Subject: Positioning stage for our ion-beam test chamber

We test electronic chips in a heavy-ion beam. Visitors bring a circuit board, and each chip on it must be put into the beam in turn, then tilted and rolled, without opening the vacuum. We need a motorised five-axis sample stage, together with the chamber floor it stands on. We need one, once.

Boards are 254 mm square and weigh up to 2 kg. They locate on a 6.35 mm hole and slot, 228.6 mm apart and 50.8 mm above centre. Any chip in a field 254 mm wide and 152.4 mm high must reach the beam, also when rolled. Chip faces lie 5 to 35 mm in front of the board's mounting face, and must stay in the beam while tilting.

Ranges and continuous ratings:
- tilt about the vertical: ±75°, 5°/s, 30 N m
- roll: ±90°, 10°/s, 6 N m
- sideways and vertical: 10 mm/s, 450 N
- depth: 2 mm/s, 100 N

Angles should be right to 0.1° and positions to 0.2 mm. Everything must stay put with the power off. An overrun must not break anything.

The beam runs horizontally, 550 mm above our stand, which has four M8 screws on a 90 mm circle and carries 60 kg. The chamber's bell has an 820 mm bore and a 946 mm flange, with eight M10 screws on a 900 mm circle. The flange sits 140 mm above the stand, and the bell's ceiling 950 mm above it. Keep 5 mm off its wall. Pressure is about 10⁻⁵ mbar. Supply is 24 V, through 37-pin D connectors.

Our laboratory workshop will build it, with lathes, a mill and two machinists. There is no money for moulds or patterns, though sheet work can go out. Cost matters moderately; lost beam time costs us more.

# The design

**What the chip asks for**

A tilted chip stays in the beam only if its face lies on the tilt axis. So that axis passes through the beam, and the other four movements ride on it: lift, cross, roll and depth. The board's uprights stand with their front 8 mm behind the tilt axis. A depth travel of 5 mm out and 35 mm back then serves chip faces 3 to 43 mm in front of them.

**Which axis carries which**

Roll could sit below lift and cross, so that both slides turn with the board. That would keep the whole field at every roll angle. But carrier, frame and board weigh about 7 kg (estimate), and 127 mm off the roll axis they pull with 7 · 9.81 · 0.127 = 9 N m, over the 6 N m rating. The slides would add more. I put roll after cross, next to the board. The price is reach: rolled chips far from the centre need more lift than there is.

**Tilting a column that stands behind the beam**

The lift column must stand behind the board. A large ring track under it would be stiff, but it needs a true running surface about 640 mm across, which is costly to make once. I use a central pedestal with two 7010 angular contact bearings, 50 mm between their middles. About 33 kg swings. Taken at 250 mm behind the axis, that is 81 N m, or 1.6 kN on each bearing, well within their static rating of over 15 kN (handbook).

The 12.7 mm swing plate alone would flex under the column. The three-armed spider below it therefore has a rear arm 160 mm wide, screwed to the plate as far as the column's front feet. Together they are about four times as stiff in bending as the plate alone, even across the arm's weight-saving pocket, provided the screws prevent slip.

A single-start worm turns a 180-tooth bronze wheel. A belt or spur drive would need a brake in vacuum; the worm locks itself. At a friction of 0.15 it passes 28%, so 30 N m needs 30 / (180 · 0.28) = 0.6 N m from a motor that holds 1.9 N m. One step is 0.01°. The 0.04 mm backlash at 90 mm radius is 0.025°.

**One slide, used twice**

Lift and cross share base, saddle, drive block, end plate and cover, which halves the set-ups. The 359 mm base less the 97 mm saddle leaves 131 mm each way: 127 for cross and 4 to the hard stop. Two 51 mm posts shorten the travel for lift.

Each slide has two rails, four carriages and a Tr12 × 2 screw. About 16 kg hangs on the lift, 160 N. At 150 mm in front, that gives 24 N m, or 470 N on each pair of carriages 51 mm apart; the set is rated at 4.6 kN. The screw passes 27%, so 450 N needs 450 · 0.002 / (2π · 0.27) = 0.53 N m of the motor's 1.2. It also locks itself.

The cross motor sits in line. A 56 mm lift motor under its drive block would reach 24 mm below the top of the column's foot, which is 16 mm thick, so it stands beside the screw and drives through a toothed belt. If the belt breaks, the screw still holds the load.

**Roll and depth at the board**

Roll uses a 90-tooth worm set and two thin 71810 bearings on a hollow hub. A 2 kg board hung wholly at its edge makes 2.5 N m and the off-centre depth motor 0.5 N m. The motor can give 0.59 · 90 · 0.28 = 15 N m.

For depth, moving the whole column would mean another heavy slide. I move only the light frame, on four 12 mm rods. The frame is open in the middle, so the linear stepper pulls at an upright, 127 mm from the roll axis. Plain bushes 57 mm long would jam at a friction of 57 / (2 · 127) = 0.22, which dry metal in vacuum can reach, so the bushes are ball bushes. Two rods on a diagonal locate the frame; the other two sit in wider seats until they are tightened.

**A floor against the atmosphere**

A plain flat 6 mm disc would see 1.24 · 0.1 · 410² / 6² = 580 MPa. A spun cone at 20° carries the pressure mostly in its skin: 0.1 · 400 / (6 · sin 20°) = 20 MPa round the rim. A thick boss welded in the middle takes the stand's screws and the pedestal's, all in blind holes.

**Making one**

Plates, blocks and bars of 6061 are milled, and round pieces are turned. The slides' covers and bearing keepers are laser cut, and the 5052 dish is spun outside; its welding must go out too, as the workshop lists no welder. The hubs and stop dogs are 7075. Large plates are pocketed where they bear little. Motors, worm sets, rails, screws, bearings, switches and connectors are bought.

**Vacuum, wiring and overruns**

Bearings, screws and worms run in PFPE grease, and screws in blind holes are vented. Three 37-pin feedthroughs sit in a sealed plate under a port. Three cable trunks enter the pedestal through a PTFE bush and twist inside the hollow swing hub. Clipped loops serve lift and cross, and the roll loop rolls on a drum.

Each axis has two limit switches, then hard stops. If friction falls to 0.11, the stalled swing drive gives about 120 N m. Its dog, 64 mm from the axis, then takes 1.9 kN.

**Assembly and service**

The dish is welded and cleaned first. The swing unit goes onto the boss, and its preloaded worm drive is slid into mesh. The trunks are threaded before spider and plate close the hub. The lift comes as a unit and is lowered onto the foot's belt housing. Column plate and sides follow, and the belt lid is tightened last, once dowels have placed the lift. Table, cross, roll and carrier go on from the front, and the frame goes onto rods that their bushes have already lined up. The carrier plate comes off with three screws, once its leads are freed. The lift motor slides 7 mm inward to free the belt.

**Check against the brief**

- Field 254 × 152.4 mm: met at roll 0. Missed when rolled: only chips within 76.2 mm of the board's centre reach the beam at all roll angles. Lift and cross must both travel √(127² + 76.2²) = 148 mm each way. Swing plate, cross motor and the whole lift drive, belt housing included, must then move clear of carrier, lift table, cross slide and bell; how is to be worked out.
- Chip faces 5 to 35 mm: met, 3 to 43 mm.
- Tilt ±75°, roll ±90°: met; the hard stops come no sooner than 82° and 101°.
- Loads and speeds: the worms and screws need at most half of the motors' holding torque; torque at speed on 24 V is to be tested. Motor heat under continuous load, without air, isn't shown and must be worked out before ordering.
- 0.1°: backlash is 0.025° in tilt and 0.05° in roll; the rest is to be tested. 0.2 mm: steps are 0.01 mm or finer, but flexing of plate and column and the rolled screws' lead error are to be calculated, then tested. There are no encoders, so a lost step shows only at the next homing.
- Holding without power: met by calculation, as a friction of 0.11 to 0.15 is well above the threads' slopes of 0.06 to 0.07.
- Overruns: to be tested, both the switches' timing and the hard stops at stall. First the dogs' aluminium studs must be calculated: the 1.9 kN acts 45 mm below the spider, so the swing dog's M8 joint sees 86 N m, and the roll dog has only M4. Steel or thicker studs may follow.
- Board pins, stand screws, bell flange, beam height and connectors: met, at the sizes given.
- Bell: met with the present travel. The cross motor's corner swings at √(306² + 257²) = 400 mm, 10 mm off the wall. The carrier's highest corner reaches 823 mm, under 950.
- Stand, 60 kg: my own budget was 45 kg and the pieces add up to about 51 kg, or 53 kg with a board. Over budget, and within the limit only if the stand doesn't also carry the bell, and if longer slides and a thicker dish add less than 60 − 53 = 7 kg; to be weighed. Unless the bell has its own support, the rim needs legs to the ground that bear the bell's weight but yield when pumping down presses the rim toward them; rigid ones would pull at the stand's screws.
- 10⁻⁵ mbar: to be tested. Nylon clips, plastic switches and anodised faces give off gas; the sum must be set against the pump's speed, and plastics changed if it is too high. The rim has no seal groove, so I must ask whether the bell's flange has one. The dish needs a proof pump-down, since the port hole weakens the cone, and neither bending at the cone's edges nor buckling under the outside pressure is worked out. Pumping down adds nothing to the working load, so hole, edges and buckling must be calculated with a vessel's margin before the dish is spun; thicker sheet may follow, and more weight.
- Cost: not costed; quotes are needed before release.
- Lost beam time: open. Wear of worms and nuts and bending of cables must be worked out for the yearly use, which I have to ask for.

The model that follows has neither the longer travel nor the rim's legs nor a recalculated dish yet. I hold back its release for all three, and for the calculations and quotes still open above.

design.py (build123d, millimetres) builds the pieces and their assembly, and ends with product, the parts list, where each made piece names the folder of its shop programs. Part 1 of 5:

FILE: design.py
"""Five-axis goniometer of a heavy-ion test chamber: swing, lift, cross, roll and depth.

The origin lies on the swing axis, under the chamber's floor boss. The beam comes from -y.
"""

import math
from functools import cache

from build123d import *


# ---------------------------------------------------------------- patterns


def polar(r, angle, centre=(0, 0)):
    return centre[0] + r * math.cos(math.radians(angle)), centre[1] + r * math.sin(math.radians(angle))


def ring(r, count, start=0, centre=(0, 0)):
    return [polar(r, start + 360 * k / count, centre) for k in range(count)]


def square(x, y=None, centre=(0, 0)):
    """Four places, x and y to each side of the centre."""
    return [(centre[0] + a * x, centre[1] + b * (x if y is None else y)) for a, b in ((1, 1), (-1, 1), (-1, -1), (1, -1))]


def pair(x, y):
    return [(x, y), (-x, y)]


# ---------------------------------------------------------------- standards
CLEAR = {3: 3.4, 4: 4.5, 5: 5.5, 6: 6.6}  # ISO 273, medium
COUNTERBORE = {3: 6.5, 4: 8, 5: 10, 6: 11}
CAP_HEAD = {2.5: (4.5, 2), 3: (5.5, 2.5), 4: (7, 3), 5: (8.5, 4), 6: (10, 5)}  # ISO 4762: head, key
BUTTON_HEAD = {3: (5.7, 1.65, 2), 4: (7.6, 2.2, 2.5), 5: (9.5, 2.75, 3)}  # ISO 7380: head, height, key
SUNK_HEAD = 2.24  # ISO 10642: head, in diameters
PITCH = {2.5: 0.45, 3: 0.5, 4: 0.7, 5: 0.8, 6: 1, 8: 1.25}
RELIEF = {4: (2.9, 1.2), 6: (4.4, 1.6), 8: (6, 2)}  # DIN 76, short: diameter, width
SUNK = 0.4  # a counterbored head lies this far under the face
LEAD_IN = 0.5
PLAY, WIDE_PLAY = 0.04, 0.1  # comes off a spigot that slips into its bore; off a wide one
TIGHT, RING_TIGHT = 0.02, 0.008  # interference of a pressed pin, and of a bearing ring (k5, N7)
NIP = 0.3  # a keeper stands this far off its seat, so that it clamps the rings at their least width
DOWEL_D, DOWEL_L, SLIP = 4, 16, 0.02  # ISO 2338, m6; the second piece slips over it
N23_S, N23_P, N23_PILOT, N23_SHAFT, N23_OUT, N23_FLANGE = 56.4, 47.14, 38.1, 6.35, 21, 5  # NEMA 23
N17_S, N17_P, N17_PILOT, N17_SHAFT, N17_OUT = 42.3, 31, 22, 5, 24  # NEMA 17
N23_L, N23_LONG, N17_L, PILOT_H, PILOT_PLAY, PILOT_DEEP = 56, 76, 48, 1.6, 0.1, 2
B608, B626, B6800 = (8, 22, 7), (6, 19, 6), (10, 19, 5)  # ball bearings: bore, outside, width
B708, B71810, B7010 = B608, (50, 65, 7), (50, 80, 16)  # angular contact, in pairs
B608_LIP, THRUST_LIP = 18, 20  # shoulders of these bores touch the outer ring only; a 13 mm socket enters the second
STUB_D, FLAT = 6, 0.5  # driven end of screws and worms, and the depth of its flat
COUPLING_D, COUPLING_L, COUPLING_SCREW, COUPLING_HUB, COUPLING_RELIEF = 19, 22, 4.5, 7, 8
REED_L, REED_W, REED_H, REED_FOOT, REED_SET = 23, 14, 6, 3, 1.5  # flange mount; its slots set it by 1.5 each way
REED_HOLES = pair(7, -3)
REED_LEAD = (REED_L / 2, 4, 3)  # on the line of the contact
REED_ASIDE = 7  # a magnet that crosses a reed passes this far off its middle, which is a dead spot
MAGNET_D, MAGNET_H = 6, 3

# ---------------------------------------------------------------- axes
CENTRE_Z = 550  # roll axis
SWING_RANGE, ROLL_RANGE = 75, 90
CROSS_RANGE, LIFT_RANGE = 127, 76.2  # the 254 x 152.4 working area
DEPTH_OUT, DEPTH_BACK = 5, 35
# Past each end of a range a limit switch opens first, and then a hard stop bears the motor's stall.
LIFT_SPARE, OUT_SPARE, BACK_SPARE = 4, 4, 2  # from the end of the range to the hard stop

# ---------------------------------------------------------------- chamber dish
DISH_T, DISH_BEND = 6, 12
FLOOR_Z, FLOOR_R, KNUCKLE_R, KNUCKLE_Z = 20, 130, 400, 118
RIM_Z, RIM_IN, RIM_OUT = 140, 410, 473  # the bell has the rim's bore; all that swings stays 10 inside it
DISH_LINE = [(0, FLOOR_Z), (FLOOR_R, FLOOR_Z), (KNUCKLE_R, KNUCKLE_Z), (RIM_IN, RIM_Z), (RIM_OUT, RIM_Z)]
DISH_SLOPE = math.degrees(math.atan2(KNUCKLE_Z - FLOOR_Z, KNUCKLE_R - FLOOR_R))
RIM_HOLES, RIM_HOLE_D = ring(450, 8, 22), 11
WELD_GAP = 0.2
BOSS_D, BOSS_H, BOSS_PILOT_D, BOSS_PILOT_H = 190, 25, 96, 3
STAND_HOLES = ring(45, 4, 45)  # M8, for the chamber's stand
PORT_R, PORT_ANGLE, PORT_D, PORT_WALL, PORT_PROUD = 302, 192, 156, 4, 5
PORT_TOP = FLOOR_Z + (PORT_R - FLOOR_R) * math.tan(math.radians(DISH_SLOPE)) + PORT_PROUD
PORT_FLANGE_Z, PORT_FLANGE_D, PORT_FLANGE_T, PORT_SOCKET = 24, 204, 10, 3
PORT_SCREWS = ring(94, 8, 22.5)
FEED_T, ORING_BORE, ORING_CORD, GROOVE_W, GROOVE_DEEP = 10, 160, 3.5, 5, 2.7
SOCKET_PLACES = [(-32, 0), (0, 0), (32, 0)]  # D-subminiature, shell DC, 37 pins
SOCKET_W, SOCKET_L, SOCKET_FLANGE_W, SOCKET_FLANGE_L, SOCKET_FLANGE_T = 14, 72, 26, 94, 4
SOCKET_SEAL, SOCKET_CORD, SOCKET_GROOVE_W, SOCKET_GROOVE_DEEP = (19.5, 77, 6), 1.5, 2, 1.15  # width, length, corner
SOCKET_SCREW_Y, JACK_SCREW_Y, PLUG_FLANGE_T, PLUG_H = 42, 31.75, 2, 38

# ---------------------------------------------------------------- worm drives
MODULE, PRESSURE_ANGLE, BACKLASH, WHEEL_FACE = 1, 20, 0.04, 10  # the backlash comes off the worm alone
SWING_TEETH, ROLL_TEETH = 180, 90
WORM_PITCH_D, WORM_FACE, WORM_SHANK = 16, 28, 12
HELIX = math.degrees(math.asin(MODULE / WORM_PITCH_D))
WORM_LEAD = math.pi * MODULE / math.cos(math.radians(HELIX))


def pitch_r(teeth):
    return teeth * MODULE / math.cos(math.radians(HELIX)) / 2


SWING_CENTRES, ROLL_CENTRES = (pitch_r(teeth) + WORM_PITCH_D / 2 for teeth in (SWING_TEETH, ROLL_TEETH))
SWING_CARRIER, ROLL_CARRIER = 61, 40  # half the length of a worm carrier
SWING_NOTCH, ROLL_NOTCH = 84, 56
CARRIER_SEAT, CARRIER_SIDE, CARRIER_FOOT_W, CARRIER_FOOT_T, CARRIER_CLEAR = 24, 15, 28, 11, 1.5
CARRIER_SCREW_Y, CARRIER_SCREW_IN, MESH_HOLE = -21.5, 12, 6.2  # wide holes, to set the mesh
CARRIER_END_HOLES = square(11)
SPIGOT_L, WORM_CAP_D, WORM_CAP_T = 5, 40, 10
PUSHER_L, PUSHER_RELIEF, ADJUST_D, ADJUST_L, ADJUST_ROOM = 7, 1.5, 6, 12, 1  # a set screw in the cap preloads the worm's bearings
PUSHER_OUT = PUSHER_L - SPIGOT_L
MOUNT_FLOOR, MOUNT_SCREW_GRIP, KEY_HOLE = 3, 9, 5.5
WORM_STUB, SHAFT_GAP = 14, 1  # the worm's end beyond the carrier; between it and the motor's shaft
WORM_COUPLING = MOUNT_FLOOR + 1
DOG_GAP, TOMMY_D = 8, 3.5  # a dog's tip passes this far over the seat of the reed switches
STOP_PIN_D, STOP_PIN_L, STOP_PIN_IN = 10, 24, 10  # ISO 8734, hardened
RING_NUT_THREAD, RING_NUT_PITCH, RING_NUT_D, RING_NUT_H, RING_NUT_SLOT, RING_NUT_NOTCH, RING_NUT_FACE = 50, 1, 58, 5, 4, 1.5, 55
HUB_BORE, HUB_THREAD = 38, 5.5

# ---------------------------------------------------------------- swing
PEDESTAL_TOP, PEDESTAL_D, PEDESTAL_FOOT_D, PEDESTAL_FOOT_T, PEDESTAL_ROOM = 149, 100, 150, 10, 88
PEDESTAL_SCREWS, DECK_SCREWS, DRIVER_HOLE = ring(64, 6, 30), ring(45, 6), 11.5
SWING_LIP_D, SWING_LIP_T, SWING_SPACER_L = 73, 6, 34
DECK_T, DECK_R, DECK_PILOT, DECK_CORNER = 10, 86, 2, 6
DECK_BORE, SWING_KEEPER_T, SWING_KEEPER_SCREWS = 78, 4, ring(45, 6, 30)
DECK_TOP = PEDESTAL_TOP + DECK_T
SWING_UPPER = PEDESTAL_TOP + DECK_PILOT - B7010[2]  # undersides of the two bearings
SWING_LOWER = SWING_UPPER - SWING_SPACER_L - B7010[2]
SWING_WORM_Z = DECK_TOP + CARRIER_SEAT
SWING_SHOULDER_D, SWING_WHEEL_BORE, SWING_HUB_D, SWING_PILOT_D, SWING_PILOT_H, SWING_HUB_ROOM = 59, 70, 100, 72, 3, 62
SWING_HUB_SCREWS = ring(43, 6)
WEB_D, WEB_T, WEB_HOLE_D, WEB_HOLE_R = 162, 5, 24, 64
SWING_DOG_ANGLE, SWING_DOG_D, SWING_DOG_THREAD, SWING_DOG_STUD = 330, 20, 8, 11  # for 120 N m at stall
SWING_REED_ANGLES = [SWING_DOG_ANGLE + way * (SWING_RANGE + 13) for way in (-1, 1)]  # they open 3 degrees past the range
SWING_STOPS = [polar(WEB_HOLE_R, angle + beyond) for angle, beyond in zip(SWING_REED_ANGLES, (-16, 8))]
SWING_WORM_ANGLE = 206  # keeps the motor under the plate and out of the harness's sweep
INLET_Z, INLET_D, INLET_BORE, INLET_FLANGE_D, INLET_FLANGE_T, INLET_NECK, INLET_BARB = 55, 30, 24, 36, 2, 9.2, 0.4  # the harness enters the pedestal
OUTLET_ANGLE, OUTLET_W, OUTLET_Z, TAB_R = 30, 24, 190, 68  # and leaves the hub
PLATE_TOP, PLATE_T, PLATE_R, PLATE_TAPER, PLATE_END, PLATE_CORNER = 240, 12.7, 174, 11.5, 384, 15
PLATE_SCREW_R = 123.5
PLATE_SCREWS = ring(PLATE_SCREW_R, 3, 90)
PLATE_DOWELS = pair(19.5, 21)
PLATE_SPARE_HOLES = [(-79, -72.5)]
SKIN, POCKET_CORNER, PLATE_RIM, PLATE_RIB = 4, 12, 11, 58  # pockets in the plates' backs
SPIDER_T, SPIDER_HUB_R, SPIDER_ARM_W, SPIDER_FILLET = 12, 56, 46, 8.5
TAIL_W, TAIL_KNEE, TAIL_END, TAIL_SKIN = 160, 60, 286, 3  # the spider's rear arm runs on under the column
TAIL_POCKET, TAIL_VENTS, VENT_D = ((0, 210), (112, 120)), pair(36, 210), 9
TAIL_SCREWS, TAIL_THREAD = [spot for y in (72, 144, 216) for spot in pair(68, y)], 8.7  # from below
SPIDER_Z = PLATE_TOP - PLATE_T - SPIDER_T

# ---------------------------------------------------------------- slides: x along the travel, y across, z up from the base
SLIDE_L, SLIDE_W, SLIDE_H, SLIDE_WALL = 359, 166, 44, 8
SLIDE_FLOOR, CHANNEL_W, RAIL_SEAT, LEDGE = 4, 70, 8, 10.5
RAIL_Y, RAIL_L, RAIL_W, RAIL_H, RAIL_WAIST, RAIL_PITCH, RAIL_SCREWS, RAIL_SINK = 43, 356, 15, 10, 12.6, 40, 9, 4.5  # miniature rail 15
BLOCK_L, BLOCK_STEEL, BLOCK_W, BLOCK_TOP, BLOCK_GAP, BLOCK_HOLES, BLOCK_THREAD = 42, 26.7, 32, 16, 4, square(10, 12.5), 4
MIDDLE = SLIDE_L / 2
VENTS = [((MIDDLE + 114 * k, 0), (98, 56)) for k in (-1, 0, 1)]  # in the floor, for pumping
RAIL_HOLES = [(MIDDLE + RAIL_PITCH * (k - RAIL_SCREWS // 2), y) for y in (RAIL_Y, -RAIL_Y) for k in range(RAIL_SCREWS)]
SCREW_Z, SCREW_D, SCREW_LEAD = 21, 12, 2  # Tr12 x 2
STRIP_Y = 67.5  # the line of the saddle's ears, the mounting screws and the limit switches
CROSS_MOUNT = [(x, y) for x in (120, 280) for y in (STRIP_Y, -STRIP_Y)]
LIFT_MOUNT = [(x, y) for x in (57, 344) for y in (STRIP_Y, -STRIP_Y)] + CROSS_MOUNT
WALL_SCREWS = [(y, z) for y in (SLIDE_W / 2 - SLIDE_WALL / 2, SLIDE_WALL / 2 - SLIDE_W / 2) for z in (8, 34)]
WALL_DOWELS, DOWEL_OUT = pair((SLIDE_W - SLIDE_WALL) / 2, SCREW_Z), 6  # they set the screw's bearings in line with the rails
LIFT_DOWELS, DOWEL_SLOT = [(x, STRIP_Y) for x in (32, 312)], 2  # they stand the lift upright, in slots of the column plate
SADDLE_L, SADDLE_W, SADDLE_T, EAR_W, EAR_H = 97, 148, 15, 13, 25
BLOCK_INSET = 2  # the saddle meets the hard stops, and the blocks' end caps stay clear
SADDLE_Z = RAIL_SEAT + BLOCK_TOP
SADDLE_BLOCKS = square((SADDLE_L - BLOCK_L) / 2 - BLOCK_INSET, RAIL_Y)
SADDLE_SCREWS = [(x + a, y + b) for x, y in SADDLE_BLOCKS for a, b in BLOCK_HOLES]
SADDLE_GRIP = 4.5
TUNNEL_W, TUNNEL_H, TUNNEL_CORNER, RIB_L, RIB_H = 52, 11.5, 5.5, 20, 16
EAR_SCREWS, EAR_DOWELS = square(30, STRIP_Y, (-10, 0)), [(40, STRIP_Y), (40, -STRIP_Y)]
SADDLE_MAGNET, MAGNET_BOSS_D, MAGNET_BOSS_H = (-12, -STRIP_Y), 12, 6  # the magnet passes 1.5 over the reed switches
TRIP, LEAD_HOLE_D, LEAD_HOLE_OFF = 17, 7, 22  # a switch lies this far past the range: 1.3 mT at the range's end, 1.9 two further on, 2.8 at the hard stop
CROSS_REEDS, LIFT_REEDS = ([MIDDLE + SADDLE_MAGNET[0] + way * (travel + TRIP) for way in (-1, 1)] for travel in (CROSS_RANGE, LIFT_RANGE))
REED_WAYS = {CROSS_REEDS[0]: 1, CROSS_REEDS[1]: 1, LIFT_REEDS[0]: 1, LIFT_REEDS[1]: -1}  # the side on which the lead leaves
NUT_D, NUT_L, NUT_FLANGE_W, NUT_FLANGE_H, NUT_FLANGE_T, NUT_SCREW_Y = 18, 28, 40, 24, 5, 15.5
NUT_FLOAT = 0.5  # the nut finds its screw's line before it is clamped
DRIVE_L, DRIVE_S, WING_TIP, WING_KNEE, WING_ROOT, WING_FILLET = 50, 57, 10, 70, 45, 8.5
DRIVE_ROOM, DRIVE_LIP, DRIVE_COUPLING = 24, 2, 20.5
DRIVE_LID_HOLES = pair(N23_P / 2, SCREW_Z + N23_P / 2) + pair(24, 12)
LOCK_THREAD, LOCK_NUT_H, NECK_D, CROSS_STUB, LIFT_STUB = 20, 4, 6.8, 28.5, 79
KEEPER_W, KEEPER_H, KEEPER_T, KEEPER_SCREW_Y = 46, 26, 5, 16
END_T, END_FLOAT = 10, 0.5
COVER_W, COVER_T, COVER_GAP = 120, 2, 0.5
COVER_Z = SLIDE_H - COVER_T
COVER_NEAR, COVER_FAR = [(-WING_TIP / 2, 52), (-WING_TIP / 2, -52)], [(SLIDE_L + END_T / 2, 24), (SLIDE_L + END_T / 2, -24)]
CLAMP_L, CLAMP_W, CLAMP_T = 52, 60, 3
POST_PLACE, POST_D, POST_STUD = (RAIL_Y, 32), 8, 8  # the lift's stops
POST_L = round((SLIDE_L - SADDLE_L) / 2 - LIFT_RANGE - LIFT_SPARE)
CROSS_X, CROSS_BACK = -200, 250
LIFT_BACK = 320
CROSS_TOP = CROSS_BACK - SADDLE_Z - EAR_H  # the faces of the saddles' ears
LIFT_TOP = LIFT_BACK - SADDLE_Z - EAR_H
LOOP_SEAT = SLIDE_W / 2 + 3  # table and roll housing end here, so that the harness's loop lies over the cross slide
TABLE_W, TABLE_LOW, TABLE_LIP, TABLE_WINDOW = 180, -SLIDE_W / 2 - 6, 3, (108, 136)

# ---------------------------------------------------------------- foot, column and lift drive
FOOT_Z, FOOT_T, FOOT_W, FOOT_FRONT, FOOT_BACK = 269, 16, 172, 256, 384
FOOT_TOP = FOOT_Z + FOOT_T
FRONT_FEET, REAR_FEET, SPACER_D = pair(68, 274), pair(68, 368), 25
FEET, SPACER_PILOT_D, SPACER_PILOT_H = FRONT_FEET + REAR_FEET, 14, 2.5  # the spacers locate the foot on the plate
FOOT_WINDOWS = [((0, 353), (104, 38)), ((10, 300), (108, 44))]  # the harness rises through the first
FOOT_SIDE_Y, FOOT_DOWEL_Y = (335, 347, 359), (326, 368)
TRAY_LEFT, TRAY_RIGHT, TRAY_FRONT, TRAY_BACK, TRAY_H, LID_T = -172, 32, 202, 319, 24, 8
TRAY_WALL, TRAY_REAR_WALL, TRAY_FLOOR, TRAY_CORNER = 9, 4, 2, 9
TRAY_SCREWS = [(-40, 268), (10, 268), (-60, 305)]
BELT_WINDOWS = [((-5, 297), (52, 32)), ((-126, 245), (70, 52))]  # the belt is seen, felt and changed through them
LID_Z = FOOT_TOP + TRAY_H
LID_TOP = LID_Z + LID_T
LID_LEFT, LID_RIGHT, LID_FRONT = TRAY_LEFT + TRAY_WALL / 2, TRAY_RIGHT - TRAY_WALL / 2, TRAY_FRONT + TRAY_WALL / 2
LID_SCREWS = [(LID_LEFT, y) for y in (LID_FRONT, 309)] + [(x, LID_FRONT) for x in (-118, -45)] + [(LID_RIGHT, y) for y in (LID_FRONT, 260)]
LID_BEARING_DEEP, LID_LIP_D = 6, 16
LIFT_Z = LID_TOP + DRIVE_L
LIFT_SCREW = (0, LIFT_BACK - SCREW_Z)
BELT_PITCH, BELT_TEETH, BELT_W, BELT_BACK, BELT_LAND, BELT_ANGLE = 3, 125, 9, 0.8, 0.38, 202.5  # HTD 3M
PULLEY_TEETH, PULLEY_OD, PULLEY_GROOVE, PULLEY_FACE, PULLEY_FLANGE_D, PULLEY_FLANGE_T, PULLEY_HUB_D, PULLEY_HUB_L = 24, 22.16, 1.28, 10.3, 26, 1.2, 16, 7.5
PULLEY_MID = PULLEY_HUB_L + PULLEY_FLANGE_T + PULLEY_FACE / 2
BELT_CENTRES = BELT_PITCH * (BELT_TEETH - PULLEY_TEETH) / 2
BELT_Z = LID_TOP - PILOT_DEEP - PULLEY_MID + 0.2
LIFT_MOTOR = polar(BELT_CENTRES, BELT_ANGLE, LIFT_SCREW)
MOTOR_PLATE_T, MOTOR_PLATE_REACH, BELT_SLACK, BELT_TAKE_UP = 6, 50, 7, 2  # the motor slides in to free the belt, and out to tighten it
TENSION_SCREWS, MOTOR_WINDOW = [(41, 17), (41, -17)], 32  # from the motor's shaft
MOTOR_PLATE_TOP = LID_TOP + MOTOR_PLATE_T
COLUMN_T, COLUMN_TOP, SIDE_T, SIDE_BACK, SIDE_CUT = 8, LIFT_Z + SLIDE_L, 12, FOOT_BACK, 14
SIDE_SHOULDER, SIDE_TOP_W = 630, 24
COLUMN_SCREW_Z = [397 + 75 * k for k in range(5)]
COLUMN_DOWEL_Z = (435, 660)  # they stand the plate upright, in slots of the sides; the foot sets its height
COLUMN_WINDOWS = [((0, LIFT_Z - DRIVE_L / 2), (76, 70))] + [((0, z), (104, 96)) for z in (440, 552, 664)]  # the first is for the drive block
SIDE_WINDOW = ((353, 495), (30, 180))
STRIP_W, STRIP_H, STRIP_BODY_H, STRIP_WAYS, STRIP_PITCH, STRIP_WIRE_Z, STRIP_SCREW_X = 16.5, 13, 6.4, 12, 8, 3.4, 40  # terminal strips, 2.5 mm2
STRIP_Z, SLIDE_STRIP, EARTH_PLACE, TAG_T, TAG_REACH = 385, (52, STRIP_Y), (62, 372), 0.8, 16

# ---------------------------------------------------------------- frame, carrier and depth: x right, y up, from the roll axis
FRAME_Y, FRAME_S, BAR_W, UPRIGHT_T, BAR_T, LAP_T = 8, 254, 25.4, 19, 12.7, 6.35
FRAME_BACK = FRAME_Y + UPRIGHT_T
ROD_PITCH = (FRAME_S - BAR_W) / 2
RODS = square(ROD_PITCH)
BOARD_HOLES_THROUGH, BOARD_HOLES_BLIND = (0, -44.45), (101.6, -101.6)  # M4, for the user's board
PIN_Y, PIN_D, PIN_OUT, PIN_IN, PIN_TIGHT, PIN_PLAY, PIN_TAPER = 50.8, 6.35, 9, 12, 0.03, 0.03, 1
LAP_DOWEL, LAP_DOWEL_D, LAP_DOWEL_L = (8, 7), 3, 10  # inward and upward from a rod
CARRIER_Y, CARRIER_S, CARRIER_T, CARRIER_CORNER = 128, 280, 9.5, 3
CARRIER_BACK = CARRIER_Y + CARRIER_T
CARRIER_BLIND = 7.1  # threads from the back
CARRIER_POCKETS = [((0, -94), (150, 72)), ((94, 0), (72, 150)), ((34, 94), (82, 72))]
CARRIER_HOLES = [((0, 0), 4.5), ((-50, -15), 5.5), ((53, 87), 6.6), ((117, -9), 6.6)]
HOUSING_D, HOUSING_OUT, HOUSING_FLANGE_D, HOUSING_FLANGE_T, HOUSING_SCREW_R, HOUSING_LIP_D = 32, 50, 54, 5, 22, 14
HOUSING_BACK = CARRIER_BACK + HOUSING_FLANGE_T
HOUSING_ANGLES = (45, 135, 225, 315)
HOUSING_SCREWS = [spot for rod, angle in zip(RODS, HOUSING_ANGLES) for spot in ring(HOUSING_SCREW_R, 3, angle, rod)]
ROD_D, BUSH_D, BUSH_L, BUSH_IN = 12, 21, 57, 4  # linear ball bush 12, long
CIRCLIP_T, CIRCLIP_GROOVE_D, CIRCLIP_GROOVE_W = 1, 22, 1.1  # DIN 472, 21
ROD_SEAT, ROD_FLOAT = 3, 0.3  # two rods on a diagonal locate the frame; the others find their bushes' line in wider seats
ROD_END = HOUSING_BACK + DEPTH_OUT + OUT_SPARE
ROD_L = ROD_END - FRAME_BACK + ROD_SEAT
ROD_THREAD, COLLAR_D, COLLAR_T = 14, 20, 4
DEPTH_MOTOR = (-112, -60)
CAN_D, CAN_L, CAN_WALL, NOSE_D, NOSE_L = 56, 36, 2, 14, 6
ROTOR_D, ROTOR_L, STATOR_GAP = 26, 18, 0.3
DEPTH_SCREW_D, DEPTH_SCREW_L, DEPTH_LEAD, DEPTH_STUD = 5, 78, 1, 12
STOP_ROD = (-60, ROD_PITCH)
STOP_PLATE_X, STOP_PLATE_Y, STOP_PLATE_T = (-90, -12), (68, CARRIER_S / 2), 5
STOP_PLATE_SCREWS = [(-23, 88), (-23, 115), (-74, 80)]
STOP_FLANGE_D, STOP_FLANGE_T, STOP_BOSS_D, STOP_BOSS_L, STOP_PILOT_D, STOP_BORE = 50, 4, 26, 10, 16, 8.5
STOP_BUSH_SCREWS = ring(19, 3, 270, STOP_ROD)
STOP_ROD_D, STOP_TAIL_D, STOP_STUD = 11, 8, 10
STOP_SHOULDER = CARRIER_Y - STOP_PLATE_T - STOP_FLANGE_T - STOP_BOSS_L - DEPTH_BACK - BACK_SPARE - FRAME_BACK
DEPTH_REED, REED_POCKET, REED_SUNK = (STOP_ROD[0] + 12, STOP_ROD[1] - 8), ((-49, 103), (38, 56)), 4
STOP_ROD_L = 131.5  # its magnet opens the reed switch midway between the range and the stop
POST_X, POST_T, POST_Y, POST_REACH, POST_FOOT_W, POST_FOOT_T, POST_SCREW = -133, 5, (-5, 13), 60, 24, 5, (-120, 4)
SWITCH_L, SWITCH_H, SWITCH_T, SWITCH_Y, PLUNGER_D, PLUNGER_Y = 36, 20, 10, 5, 4, 19
PLUNGER_L, PLUNGER_STROKE = 3.6, 3  # it opens after 1.5
SWITCH_HOLES = [(9, POST_REACH - 8), (9, POST_REACH - 28)]  # up, and out from the plate
FLAG_X, FLAG_Y, FLAG_HOLE = (-166, -128), (-33, 8), (-154, 3)  # the striker's lower leaf stands out beside the upright
STRIKER_X, STRIKER_Y, STRIKER_T, STRIKER_SCREWS = (-144, -103), (15, 29), 3, [(-117, 24), (-107, 24)]

# ---------------------------------------------------------------- roll
ROLL_BASE_X, ROLL_BASE_Y, ROLL_BASE_T, ROLL_BASE_CORNER = (-68, 82), (-76, LOOP_SEAT), 10, 8
ROLL_FACE = CROSS_TOP - ROLL_BASE_T
ROLL_WORM_Y = ROLL_FACE - CARRIER_SEAT
ROLL_BOSS_D, ROLL_BOSS_H, ROLL_LIP_D, ROLL_SPACER_L, ROLL_KEEPER_T = 82, 15, 61, 5, 3
ROLL_FRONT = ROLL_FACE - ROLL_BOSS_H
ROLL_STACK = 2 * B71810[2] + ROLL_SPACER_L
ROLL_KEEPER_SCREWS = ring(36.5, 6)
ROLL_NOSE_D, ROLL_NOSE_IN, ROLL_FLANGE_D, ROLL_FLANGE_T, ROLL_WHEEL_BORE, ROLL_SHOULDER_D = 68, 2, 82, 10, 58, 55
ROLL_WHEEL_SCREWS = ring(35, 4, 45)
ADAPTER_D, ADAPTER_AF, ADAPTER_T, ADAPTER_SCREWS, ADAPTER_ANGLES = 96, 84, 13.5, ring(41, 4, 45), (0, 90, 270)
ROLL_DOG_R, ROLL_DOG_ANGLE, ROLL_DOG_D, ROLL_DOG_THREAD, ROLL_DOG_STUD = 56, 180, 16, 4, 6  # for 19 N m at stall
ROLL_REED_ANGLES = [ROLL_DOG_ANGLE + way * (ROLL_RANGE + 15) for way in (-1, 1)]  # they open 3 degrees past the range
ROLL_STOPS = [polar(ROLL_DOG_R, angle + beyond) for angle, beyond in zip(ROLL_REED_ANGLES, (-18, 10))]
DRUM_R, DRUM_WALL, DRUM_ARC, DRUM_GAP = 72, 6, 158, 2  # the harness's loop rolls on it, outside the wheel and the dog
DRUM_H = ROLL_FACE - CARRIER_BACK - DRUM_GAP
DRUM_SCREWS = [polar(DRUM_R - DRUM_WALL / 2, 180 + off) for off in (-55, -30, 30, 55)]
DRUM_CLIP_ANGLE, DRUM_CLIP_R, DRUM_CLIP_Z = 165, DRUM_R - 0.5, 18
ROLL_EARS, ROLL_DOWELS = ([(CROSS_X + MIDDLE + x, y) for x, y in spots] for spots in (EAR_SCREWS, EAR_DOWELS))
TABLE_EARS, TABLE_DOWELS = ([(-y, LIFT_Z + MIDDLE + x - CENTRE_Z) for x, y in spots] for spots in (EAR_SCREWS, EAR_DOWELS))
TABLE_MOUNT = [(CROSS_X + x, y) for x, y in CROSS_MOUNT]

# ---------------------------------------------------------------- harness
THIN_LEAD, MOTOR_LEAD, THICK_LEAD, EDGE_TURN, CONNECTOR_L = 2, 3.6, 4, 19, 17
HUB_TURN, ROLL_LOOP_R = 25, DRUM_R + 4
WRAP_LINE = [(84, 146), (48, 140), (9, 137), (-24, 142), (-58, 159), (-85, 182)]
WRAP_D = 12
CLIP_SIZES = {4: (10, 1.2, 4.4), 5: (12, 1.4, 5.3)}  # P-clips by their screw: width, thickness, hole
CLIP_REACH = 8  # from the screw to the bundle's side
PLATE_CLIPS = [((121, 139), 100), ((108, 204), 290), ((103, 262), 150)]  # the screw, and the way from it to the bundle
TIE_SPOT, TIE_WAY, TIE_BUNDLE, TIE_W, TIE_T, TIE_HEAD = (76, 177.5), 20, 10, 2.5, 1, (5, 4.7, 3.6)  # cable tie 2.5 x 100, on the stage's trunk
SIDE_CLIPS = [((335, 303), 270), ((331, 452), 0)]  # the right side takes the first, the left side the second
TABLE_CLIP_Y, TABLE_CLIP_X, TABLE_CLIP_Z = 255.5, (70, -70), 515  # under the table, and on its left side
LOOP_CLIPS = [((-40, 266), 270), ((-20, ROLL_FACE + ROLL_BASE_T / 2), 90)]  # on top of the table, and of the roll housing
ROLL_CLIPS = [((-60, 55), 180)]
CARRIER_CLIPS = [(polar(89, 150), 330), ((-113, 14), 180)]
HUB_CLIP = (polar(17, OUTLET_ANGLE - 90, polar(TAB_R, OUTLET_ANGLE)), OUTLET_ANGLE + 90)

# ---------------------------------------------------------------- features
UP, DOWN = (Align.CENTER, Align.CENTER, Align.MIN), (Align.CENTER, Align.CENTER, Align.MAX)
OVER = (180, 0, 0)
AXIS = [(0, 0)]


def level(z):
    return Plane.XY.offset(z)


def end(x):
    return Plane.YZ.offset(x)


def holes(plane, spots, d, depth):
    """Holes into the plane, or out of it if the depth is negative. Threads are plain, at their major diameter."""
    with Locations(plane), Locations(*spots):
        Cylinder(d / 2, abs(depth), align=DOWN if depth > 0 else UP, mode=Mode.SUBTRACT)


def countersinks(plane, spots, d, way=1):
    with Locations(plane), Locations(*spots):
        Cone(d / 2, 0, d / 2, rotation=OVER if way > 0 else (0, 0, 0), align=UP, mode=Mode.SUBTRACT)


def counterbores(plane, spots, size, depth, sink=None):
    holes(plane, spots, CLEAR[size], depth)
    holes(plane, spots, COUNTERBORE[size], math.copysign(sink or size + SUNK, depth))


def seats(plane, spots, d, depth):
    """Fitting bores, with their lead-in."""
    holes(plane, spots, d, depth)
    with Locations(plane), Locations(*spots):
        Cone(d / 2 + LEAD_IN, d / 2, LEAD_IN, rotation=OVER if depth > 0 else (0, 0, 0), align=UP, mode=Mode.SUBTRACT)


def pilot_seats(plane, spots, d, spigot):
    """For spigots of that length, which stay off the floor."""
    seats(plane, spots, d, spigot + math.copysign(0.5, spigot))


def lead_holes(top, bottom, spots):
    """For a thin lead, with both edges taken off."""
    seats(level(top), spots, LEAD_HOLE_D, top - bottom)
    seats(level(bottom), spots, LEAD_HOLE_D, bottom - top)


def pockets(plane, rectangles, depth):
    """Pockets or windows with round corners, each by its middle and its size."""
    with BuildSketch(plane) as sketch:
        for middle, size in rectangles:
            with Locations(middle):
                RectangleRounded(*size, POCKET_CORNER)
    extrude(sketch.sketch, -depth, mode=Mode.SUBTRACT)


def block(x, y, z, mode=Mode.ADD):
    """A box between two values of each coordinate."""
    with Locations([(sum(x) / 2, sum(y) / 2, sum(z) / 2)]):
        Box(abs(x[1] - x[0]), abs(y[1] - y[0]), abs(z[1] - z[0]), mode=mode)


def across(width):
    return -width / 2, width / 2


def chamfered(corners):
    """A turned profile of (radius, z); a third value is a chamfer on that corner."""
    points = []
    for before, (r, z, *size), after in zip(corners[-1:] + corners, corners, corners[1:] + corners[:1]):
        for other in (before, after) if size else ():
            part = size[0] / math.dist(other[:2], (r, z))
            points.append((r + (other[0] - r) * part, z + (other[1] - z) * part))
        if not size:
            points.append((r, z))
    return points


def section(corners):
    with BuildSketch(Plane.XZ) as sketch:
        Polygon(*chamfered(corners), align=None)
    return sketch.sketch


def relief(size):
    """At the root of a stud that points down from z = 0."""
    d, width = RELIEF[size]
    revolve(section([(d / 2, 0), (size, 0), (size, -width), (d / 2, -width)]), Axis.Z, mode=Mode.SUBTRACT)


def sleeve(outside, inside, length, edge=LEAD_IN):
    return [(inside / 2, 0, edge), (outside / 2, 0, edge), (outside / 2, length, edge), (inside / 2, length, edge)]


def spots_of(place, spots):
    return [tuple((place * Pos(*spot)).position)[:2] for spot in spots]


def radial_reed(r, angle):
    return Rot(0, 0, angle) * Pos(r + REED_ASIDE, -REED_LEAD[1])


def slide_reed(x):
    return Pos(x, -STRIP_Y) * Rot(0, 0, 0 if REED_WAYS[x] > 0 else 180)


def lead_hole(x):
    return x + REED_WAYS[x] * LEAD_HOLE_OFF, REED_WAYS[x] - STRIP_Y


def carrier_screws(half):
    return pair(half - CARRIER_SCREW_IN, CARRIER_SCREW_Y) + [(0, CARRIER_SCREW_Y)]


SWING_REEDS = [radial_reed(WEB_HOLE_R, angle) for angle in SWING_REED_ANGLES]
ROLL_REEDS = [radial_reed(ROLL_DOG_R, angle) for angle in ROLL_REED_ANGLES]
DEPTH_REED_PLACE = Pos(*DEPTH_REED) * Rot(0, 0, -90) * Rot(*OVER)
SWING_MESH = Rot(0, 0, SWING_WORM_ANGLE) * Pos(SWING_CENTRES, 0) * Rot(0, 0, 90)  # a worm lies along x, with its wheel toward +y and its motor at -x
ROLL_MESH = Pos(ROLL_CENTRES, 0) * Rot(0, 0, 90)


# ================================================================ chamber dish
def make_chamber_dish():
    with BuildPart() as dish:
        with BuildSketch(Plane.XZ):
            with BuildLine():
                FilletPolyline((BOSS_D / 2 + WELD_GAP, FLOOR_Z), *DISH_LINE[1:], radius=DISH_BEND)
                offset(amount=DISH_T, side=Side.RIGHT, kind=Kind.INTERSECTION)
            make_face()
        revolve(axis=Axis.Z)
        holes(level(RIM_Z), RIM_HOLES, RIM_HOLE_D, DISH_T)
        holes(level(RIM_Z), [polar(PORT_R, PORT_ANGLE)], PORT_D + 2 * WELD_GAP, RIM_Z)
    return dish.part


FLOOR_BOSS = [(0, 0), (BOSS_D / 2, 0, 1), (BOSS_D / 2, BOSS_H, 1), (BOSS_PILOT_D / 2, BOSS_H, LEAD_IN),
              (BOSS_PILOT_D / 2, BOSS_H - BOSS_PILOT_H - 0.5), (0, BOSS_H - BOSS_PILOT_H - 0.5)]


def make_floor_boss():  # all its holes are blind, so that the floor stays tight
    with BuildPart() as boss:
        revolve(section(FLOOR_BOSS), Axis.Z)
        holes(level(BOSS_H), PEDESTAL_SCREWS, 6, 13)
        holes(level(0), STAND_HOLES, 8, -12)
    return boss.part


NECK_H = PORT_TOP - PORT_FLANGE_Z - PORT_FLANGE_T + PORT_SOCKET


def make_port_neck():
    with BuildPart() as neck:
        with BuildSketch():
            Circle(PORT_D / 2)
            Circle(PORT_D / 2 - PORT_WALL, mode=Mode.SUBTRACT)
        extrude(amount=2 * NECK_H)
        split(bisect_by=Plane(Pos(0, 0, NECK_H) * Rot(0, -DISH_SLOPE, 0)), keep=Keep.BOTTOM)
    return neck.part


PORT_FLANGE = [(PORT_D / 2 - PORT_WALL, 0, LEAD_IN), (PORT_FLANGE_D / 2, 0, LEAD_IN), (PORT_FLANGE_D / 2, PORT_FLANGE_T, LEAD_IN),
               (PORT_D / 2 + WELD_GAP, PORT_FLANGE_T, LEAD_IN), (PORT_D / 2 + WELD_GAP, PORT_FLANGE_T - PORT_SOCKET),
               (PORT_D / 2 - PORT_WALL, PORT_FLANGE_T - PORT_SOCKET)]


def make_port_flange():
    with BuildPart() as flange:
        revolve(section(PORT_FLANGE), Axis.Z)
        holes(level(PORT_FLANGE_T), PORT_SCREWS, 5, PORT_FLANGE_T)
    return flange.part


SOCKET_SCREWS = [(x, way * SOCKET_SCREW_Y) for x, _ in SOCKET_PLACES for way in (1, -1)]


def make_feedthrough_plate():
    with BuildPart() as plate:
        Cylinder(PORT_FLANGE_D / 2, FEED_T, align=DOWN)
        with BuildSketch():
            Circle(ORING_BORE / 2 + GROOVE_W)
            Circle(ORING_BORE / 2, mode=Mode.SUBTRACT)
        extrude(amount=-GROOVE_DEEP, mode=Mode.SUBTRACT)
        with BuildSketch():
            with Locations(*SOCKET_PLACES):
                RectangleRounded(SOCKET_W + 0.4, SOCKET_L + 0.4, 3.5)
        extrude(amount=-FEED_T, mode=Mode.SUBTRACT)
        holes(level(0), PORT_SCREWS, CLEAR[5], FEED_T)
        holes(level(-FEED_T), SOCKET_SCREWS, 3, -6.8)
    return plate.part


# ================================================================ worm drives
def worm_carrier(half, notch):
    with BuildPart() as carrier:
        block((-half, half), (-CARRIER_SIDE, CARRIER_SIDE), (-CARRIER_SEAT, CARRIER_SIDE))
        block((-half, half), (-CARRIER_FOOT_W, 0), (-CARRIER_SEAT, CARRIER_FOOT_T - CARRIER_SEAT))
        with BuildSketch(level(-CARRIER_SEAT)):  # room for the wheel
            with Locations((0, WORM_PITCH_D / 2 - MODULE - CARRIER_CLEAR)):
                RectangleRounded(notch, 2 * CARRIER_SIDE, WING_FILLET, align=(Align.CENTER, Align.MIN))
        extrude(amount=CARRIER_SIDE + CARRIER_SEAT, mode=Mode.SUBTRACT)
        for way in (1, -1):
            seats(end(way * half), AXIS, B708[1], way * half)
            holes(end(way * half), CARRIER_END_HOLES, 3, way * 8)
        holes(level(-CARRIER_SEAT), carrier_screws(half), MESH_HOLE, -CARRIER_FOOT_T)
    return carrier.part


def make_swing_worm_carrier():
    return worm_carrier(SWING_CARRIER, SWING_NOTCH)


def make_roll_worm_carrier():
    return worm_carrier(ROLL_CARRIER, ROLL_NOTCH)


PUSHER_D, CAP_BORE, CAP_DEEP = B708[1] - PLAY, B708[1] + 0.2, PUSHER_OUT + ADJUST_ROOM
WORM_PUSHER = [(0, PUSHER_RELIEF), (B608_LIP / 2, PUSHER_RELIEF), (B608_LIP / 2, 0), (PUSHER_D / 2, 0, 0.3), (PUSHER_D / 2, PUSHER_L, LEAD_IN), (0, PUSHER_L)]
WORM_CAP = [(ADJUST_D / 2, CAP_DEEP), (CAP_BORE / 2, CAP_DEEP), (CAP_BORE / 2, 0), (WORM_CAP_D / 2, 0, 0.3), (WORM_CAP_D / 2, WORM_CAP_T, LEAD_IN), (ADJUST_D / 2, WORM_CAP_T)]


def make_worm_pusher():  # slides in the carrier's bore, and bears on the outer ring only
    with BuildPart() as pusher:
        revolve(section(WORM_PUSHER), Axis.Z)
    return pusher.part


def make_worm_cap():  # its set screw drives the pusher in until the worm has no end play; a thin nut locks it
    with BuildPart() as cap:
        revolve(section(WORM_CAP), Axis.Z)
        holes(level(WORM_CAP_T), CARRIER_END_HOLES, CLEAR[3], WORM_CAP_T)
    return cap.part


def mount_length(shaft):
    return WORM_STUB + SHAFT_GAP + shaft


MOUNT_KEY_Z = (WORM_COUPLING + COUPLING_SCREW, WORM_COUPLING + COUPLING_L - COUPLING_SCREW)


def motor_mount(side, pitch, pilot, shaft, screw):
    """The carrier's end lies on z = 0, the motor above; a key reaches the coupling from +x, the side away from the wheel."""
    length, room = mount_length(shaft), B608[1] + PILOT_PLAY
    with BuildPart() as mount:
        with BuildSketch():
            RectangleRounded(side, side, 4)
        extrude(amount=length)
        Cylinder((B608[1] - PLAY) / 2, SPIGOT_L, align=DOWN)
        chamfer(mount.edges().group_by(Axis.Z)[0], 0.3)
        holes(level(length), AXIS, B608_LIP, length + SPIGOT_L)
        holes(level(length), AXIS, room, length - MOUNT_FLOOR)
        seats(level(length), AXIS, pilot + PILOT_PLAY, PILOT_DEEP)
        counterbores(level(length), CARRIER_END_HOLES, 3, length, length - MOUNT_SCREW_GRIP)
        holes(level(length), square(pitch / 2), screw, 10)
        holes(end(side / 2), [(0, z) for z in MOUNT_KEY_Z], KEY_HOLE, side / 2)
    return mount.part


def make_swing_motor_mount():  # NEMA 23 face
    return motor_mount(N23_S, N23_P, N23_PILOT, N23_OUT, 5)


def make_roll_motor_mount():  # NEMA 17 face
    return motor_mount(N17_S, N17_P, N17_PILOT, N17_OUT, 3)


RING_NUT = [(RING_NUT_THREAD / 2, 0, 0.3), (RING_NUT_FACE / 2, 0), (RING_NUT_D / 2, 1), (RING_NUT_D / 2, RING_NUT_H, 0.3), (RING_NUT_THREAD / 2, RING_NUT_H, 0.3)]


def make_ring_nut():  # its face bears on the inner ring only
    with BuildPart() as nut:
        revolve(section(RING_NUT), Axis.Z)
        with Locations((0, 0, RING_NUT_H)):  # slots for a face spanner
            Box(RING_NUT_D + 2, RING_NUT_SLOT, RING_NUT_NOTCH, align=DOWN, mode=Mode.SUBTRACT)
    return nut.part


SWING_DOG = SWING_DOG_D, SPIDER_Z - DECK_TOP - DOG_GAP, SWING_DOG_THREAD, SWING_DOG_STUD
ROLL_DOG = ROLL_DOG_D, ROLL_FACE - CARRIER_BACK - DOG_GAP, ROLL_DOG_THREAD, ROLL_DOG_STUD


def dog_line(d, length, thread, stud):
    return [(0, -stud), (thread / 2, -stud, LEAD_IN), (thread / 2, 0), (d / 2, 0, 0.3), (d / 2, length, LEAD_IN),
            (MAGNET_D / 2 + 0.05, length), (MAGNET_D / 2 + 0.05, length - MAGNET_H), (0, length - MAGNET_H)]


def stop_dog(d, length, thread, stud):
    """It meets the stop pins; the magnet in its tip works the limit switches."""
    with BuildPart() as dog:
        revolve(section(dog_line(d, length, thread, stud)), Axis.Z)
        relief(thread)
        holes(end(d), [(0, length / 2)], TOMMY_D, 2 * d)
    return dog.part


def make_swing_dog():
    return stop_dog(*SWING_DOG)


def make_roll_dog():
    return stop_dog(*ROLL_DOG)


# ================================================================ swing
PEDESTAL = [(PEDESTAL_ROOM / 2, BOSS_H - BOSS_PILOT_H), ((BOSS_PILOT_D - WIDE_PLAY) / 2, BOSS_H - BOSS_PILOT_H, LEAD_IN), ((BOSS_PILOT_D - WIDE_PLAY) / 2, BOSS_H),
            (PEDESTAL_FOOT_D / 2, BOSS_H, LEAD_IN), (PEDESTAL_FOOT_D / 2, BOSS_H + PEDESTAL_FOOT_T, 1), (PEDESTAL_D / 2, BOSS_H + PEDESTAL_FOOT_T, 2),
            (PEDESTAL_D / 2, PEDESTAL_TOP, LEAD_IN), (B7010[1] / 2, PEDESTAL_TOP, LEAD_IN), (B7010[1] / 2, SWING_LOWER), (SWING_LIP_D / 2, SWING_LOWER),
            (SWING_LIP_D / 2, SWING_LOWER - SWING_LIP_T), (PEDESTAL_ROOM / 2, SWING_LOWER - SWING_LIP_T)]


def make_swing_pedestal():
    with BuildPart() as pedestal:
        revolve(section(PEDESTAL), Axis.Z)
        holes(level(BOSS_H), PEDESTAL_SCREWS, CLEAR[6], -PEDESTAL_FOOT_T)
        holes(level(PEDESTAL_TOP), DECK_SCREWS, 4, 11)
        holes(end(-PEDESTAL_D / 2), [(0, INLET_Z)], INLET_D, -PEDESTAL_D / 4)
    return pedestal.part


def inlet_line(neck_d):
    barb = INLET_D / 2 + INLET_BARB
    return [(INLET_BORE / 2, INLET_FLANGE_T, 1), (INLET_FLANGE_D / 2, INLET_FLANGE_T, LEAD_IN), (INLET_FLANGE_D / 2, 0), (neck_d / 2, 0), (neck_d / 2, -INLET_NECK),
            (barb, -INLET_NECK - 0.4), (INLET_D / 2 - LEAD_IN, -INLET_NECK - 3), (INLET_BORE / 2, -INLET_NECK - 3, 1)]


def make_cable_bush():  # snaps into the pedestal's wall and keeps the harness off its edge
    with BuildPart() as bush:
        revolve(section(inlet_line(INLET_D + 2 * INLET_BARB)), Axis.Z)
        revolve(section([(INLET_D / 2 - 0.05, 0), (INLET_FLANGE_D, 0), (INLET_FLANGE_D, -INLET_NECK), (INLET_D / 2 - 0.05, -INLET_NECK)]), Axis.Z, mode=Mode.SUBTRACT)
    return bush.part


SWING_SPACER = sleeve(B7010[1] - 0.2, SWING_LIP_D, SWING_SPACER_L, 0.3)
SWING_SLEEVE = sleeve(RING_NUT_FACE, B7010[0] + 0.2, SWING_SPACER_L, 0.3)


def make_swing_spacer():  # between the outer rings
    with BuildPart() as spacer:
        revolve(section(SWING_SPACER), Axis.Z)
    return spacer.part


def make_swing_sleeve():  # between the inner rings; as long as the spacer, so that the pair keeps the preload that is ground into it
    with BuildPart() as spacer:
        revolve(section(SWING_SLEEVE), Axis.Z)
    return spacer.part


SWING_KEEPER_Z = DECK_TOP + NIP
SWING_KEEPER_DEEP, SWING_KEEPER_R = SWING_KEEPER_Z - SWING_UPPER - B7010[2], (DECK_BORE - 0.2) / 2
SWING_KEEPER = [(SWING_LIP_D / 2, -SWING_KEEPER_DEEP, 0.3), (SWING_KEEPER_R, -SWING_KEEPER_DEEP, 0.3), (SWING_KEEPER_R, 0), (PEDESTAL_D / 2, 0, 0.3),
                (PEDESTAL_D / 2, SWING_KEEPER_T, LEAD_IN), (SWING_LIP_D / 2, SWING_KEEPER_T, LEAD_IN)]


def make_swing_keeper():  # reaches through the deck and clamps the outer rings
    with BuildPart() as keeper:
        revolve(section(SWING_KEEPER), Axis.Z)
        holes(level(SWING_KEEPER_T), SWING_KEEPER_SCREWS, CLEAR[4], SWING_KEEPER_T)
    return keeper.part


def make_swing_deck():  # centred on the upper bearing; it carries the worm drive
    with BuildPart() as deck:
        with BuildSketch():
            Circle(DECK_R)
            with PolarLocations(SWING_CENTRES + CARRIER_FOOT_W, 1, SWING_WORM_ANGLE):
                RectangleRounded(SWING_CENTRES, 2 * SWING_CARRIER - 2, DECK_CORNER, align=(Align.MAX, Align.CENTER))
            fillet([v for v in vertices() if abs(math.hypot(v.X, v.Y) - DECK_R) < 0.01 and abs(v.Y) > 0.01], SPIDER_FILLET)
        extrude(amount=-DECK_T)
        holes(level(0), AXIS, DECK_BORE, DECK_T)
        pilot_seats(level(-DECK_T), AXIS, B7010[1], -DECK_PILOT)
        holes(level(0), SWING_KEEPER_SCREWS, 4, DECK_T)
        counterbores(level(0), DECK_SCREWS, 4, DECK_T)
        holes(level(0), PEDESTAL_SCREWS, DRIVER_HOLE, DECK_T)
        holes(level(0), spots_of(SWING_MESH, carrier_screws(SWING_CARRIER)), 5, DECK_T)
        holes(level(0), [spot for reed in SWING_REEDS for spot in spots_of(reed, REED_HOLES)], 3, DECK_T)
        holes(level(0), SWING_STOPS, STOP_PIN_D - TIGHT, DECK_T)
    return deck.part


SWING_HUB_END = SWING_LOWER - HUB_THREAD
SWING_WHEEL_TOP = SWING_WORM_Z + WHEEL_FACE / 2

SWING_HUB = [(HUB_BORE / 2, SWING_HUB_END, 2), (B7010[0] / 2, SWING_HUB_END, LEAD_IN), (B7010[0] / 2, SWING_UPPER + B7010[2]),
             (SWING_SHOULDER_D / 2, SWING_UPPER + B7010[2], 0.3), (SWING_SHOULDER_D / 2, SWING_WHEEL_TOP - WHEEL_FACE),
             ((SWING_WHEEL_BORE - PLAY) / 2, SWING_WHEEL_TOP - WHEEL_FACE, LEAD_IN), ((SWING_WHEEL_BORE - PLAY) / 2, SWING_WHEEL_TOP),
             (SWING_HUB_D / 2, SWING_WHEEL_TOP, LEAD_IN), (SWING_HUB_D / 2, SPIDER_Z, LEAD_IN), ((SWING_PILOT_D - PLAY) / 2, SPIDER_Z),
             ((SWING_PILOT_D - PLAY) / 2, SPIDER_Z + SWING_PILOT_H, LEAD_IN), (SWING_HUB_ROOM / 2, SPIDER_Z + SWING_PILOT_H, LEAD_IN),
             (SWING_HUB_ROOM / 2, SWING_WHEEL_TOP), (HUB_BORE / 2, SWING_WHEEL_TOP, 2)]


def make_swing_hub():  # M50 x 1 at its lower end; the harness rises through it
    with BuildPart() as hub:
        revolve(section(SWING_HUB), Axis.Z)
        holes(level(SPIDER_Z), SWING_HUB_SCREWS, 5, SPIDER_Z - SWING_WHEEL_TOP)
        with Locations(Location((0, 0, OUTLET_Z), (0, 0, OUTLET_ANGLE))):
            Box(SWING_HUB_D, OUTLET_W, SWING_HUB_D, align=(Align.MIN, Align.CENTER, Align.MIN), mode=Mode.SUBTRACT)
    return hub.part


def make_swing_spider():  # its tail and the plate make one beam, from the hub to the column's front feet
    tail = [(SPIDER_HUB_R - 1, 0), (TAIL_W / 2, TAIL_KNEE), (TAIL_W / 2, TAIL_END)]
    with BuildPart() as spider:
        with BuildSketch():
            Polygon(*tail, *[(-x, y) for x, y in tail[::-1]], align=None)
            fillet([v for v in vertices() if v.Y > 0], SPIDER_FILLET)
            Circle(SPIDER_HUB_R)
            with PolarLocations(PLATE_SCREW_R / 2, 3, 90):
                SlotCenterToCenter(PLATE_SCREW_R, SPIDER_ARM_W)
            with PolarLocations(TAB_R / 2, 1, OUTLET_ANGLE):  # for the harness's clip
                SlotCenterToCenter(TAB_R, SPIDER_ARM_W)
            offset(amount=SPIDER_FILLET)
            offset(amount=-SPIDER_FILLET)
        extrude(amount=SPIDER_T)
        pockets(level(SPIDER_T), [TAIL_POCKET], SPIDER_T - TAIL_SKIN)
        holes(level(TAIL_SKIN), TAIL_VENTS, VENT_D, TAIL_SKIN)
        pilot_seats(level(0), AXIS, SWING_PILOT_D, -SWING_PILOT_H)
        counterbores(level(SPIDER_T), SWING_HUB_SCREWS, 5, SPIDER_T)
        counterbores(level(0), TAIL_SCREWS, 5, -SPIDER_T)
        holes(level(SPIDER_T), PLATE_SCREWS + FRONT_FEET, 6, SPIDER_T)
        holes(level(SPIDER_T), PLATE_DOWELS, DOWEL_D - TIGHT, SPIDER_T)
        holes(level(SPIDER_T), [polar(WEB_HOLE_R, SWING_DOG_ANGLE)], SWING_DOG_THREAD, SPIDER_T)
        holes(level(SPIDER_T), HUB_CLIP[:1], 5, SPIDER_T)
    return spider.part


def make_swing_plate():
    touch = polar(PLATE_R, PLATE_TAPER)
    tail = touch[0] - (PLATE_END - touch[1]) * math.tan(math.radians(PLATE_TAPER))
    with BuildPart() as plate:
        with BuildSketch():
            with BuildLine():
                Polyline(touch, (tail, PLATE_END), (-tail, PLATE_END), (-touch[0], touch[1]))
                ThreePointArc((-touch[0], touch[1]), (0, -PLATE_R), touch)
            make_face()
            fillet(vertices().group_by(Axis.Y)[-1], PLATE_CORNER)
        extrude(amount=-PLATE_T)
        with BuildSketch(level(-SKIN)):  # only the front, which bears nothing, is pocketed
            Circle(PLATE_R - PLATE_RIM)
            Circle(SPIDER_HUB_R, mode=Mode.SUBTRACT)
            Polygon((0, 0), *ring(2 * PLATE_R, 6, 210)[:3], align=None, mode=Mode.INTERSECT)
            with PolarLocations(PLATE_R / 2, 3, 90):
                Rectangle(PLATE_R, PLATE_RIB, mode=Mode.SUBTRACT)
            fillet(vertices(), POCKET_CORNER)
        extrude(amount=-PLATE_T, mode=Mode.SUBTRACT)
        counterbores(level(0), PLATE_SCREWS, 6, PLATE_T)
        holes(level(0), PLATE_DOWELS, DOWEL_D + SLIP, PLATE_T)
        pilot_seats(level(0), FEET, SPACER_PILOT_D, SPACER_PILOT_H)
        holes(level(0), FRONT_FEET, CLEAR[6], PLATE_T)
        holes(level(0), PLATE_SPARE_HOLES + REAR_FEET, 6, PLATE_T)
        holes(level(-PLATE_T), TAIL_SCREWS, 5, -TAIL_THREAD)
        holes(level(0), [screw for screw, _ in PLATE_CLIPS], 4, PLATE_T)
    return plate.part


# ================================================================ foot, column and lift drive
SPACER_L, SPACER_PILOT_R = FOOT_Z - PLATE_TOP, (SPACER_PILOT_D - PLAY) / 2
FOOT_SPACER = [(CLEAR[6] / 2, -SPACER_PILOT_H, LEAD_IN), (SPACER_PILOT_R, -SPACER_PILOT_H, LEAD_IN), (SPACER_PILOT_R, 0), (SPACER_D / 2, 0, LEAD_IN), (SPACER_D / 2, SPACER_L, LEAD_IN),
               (SPACER_PILOT_R, SPACER_L), (SPACER_PILOT_R, SPACER_L + SPACER_PILOT_H, LEAD_IN), (CLEAR[6] / 2, SPACER_L + SPACER_PILOT_H, LEAD_IN)]
DOWEL_HOLE = DOWEL_L / 2 + 1  # blind


def make_foot_spacer():
    with BuildPart() as spacer:
        revolve(section(FOOT_SPACER), Axis.Z)
    return spacer.part


def make_column_foot():
    with BuildPart() as foot:
        with BuildSketch():
            with Locations((0, (FOOT_FRONT + FOOT_BACK) / 2)):
                RectangleRounded(FOOT_W, FOOT_BACK - FOOT_FRONT, 3)
        extrude(amount=-FOOT_T)
        pockets(level(0), FOOT_WINDOWS, FOOT_T)
        counterbores(level(0), FEET, 6, FOOT_T)
        pilot_seats(level(-FOOT_T), FEET, SPACER_PILOT_D, -SPACER_PILOT_H)
        holes(level(0), TRAY_SCREWS, 4, FOOT_T)
        for way in (1, -1):
            holes(end(way * FOOT_W / 2), [(y, -FOOT_T / 2) for y in FOOT_SIDE_Y], 5, way * 10)
            holes(end(way * FOOT_W / 2), [(y, -FOOT_T / 2) for y in FOOT_DOWEL_Y], DOWEL_D - TIGHT, way * DOWEL_HOLE)
    return foot.part


COLUMN_MOUNT = [(-y, LIFT_Z + x) for x, y in LIFT_MOUNT]
COLUMN_LEADS = [(-y, LIFT_Z + x) for x, y in map(lead_hole, LIFT_REEDS)]
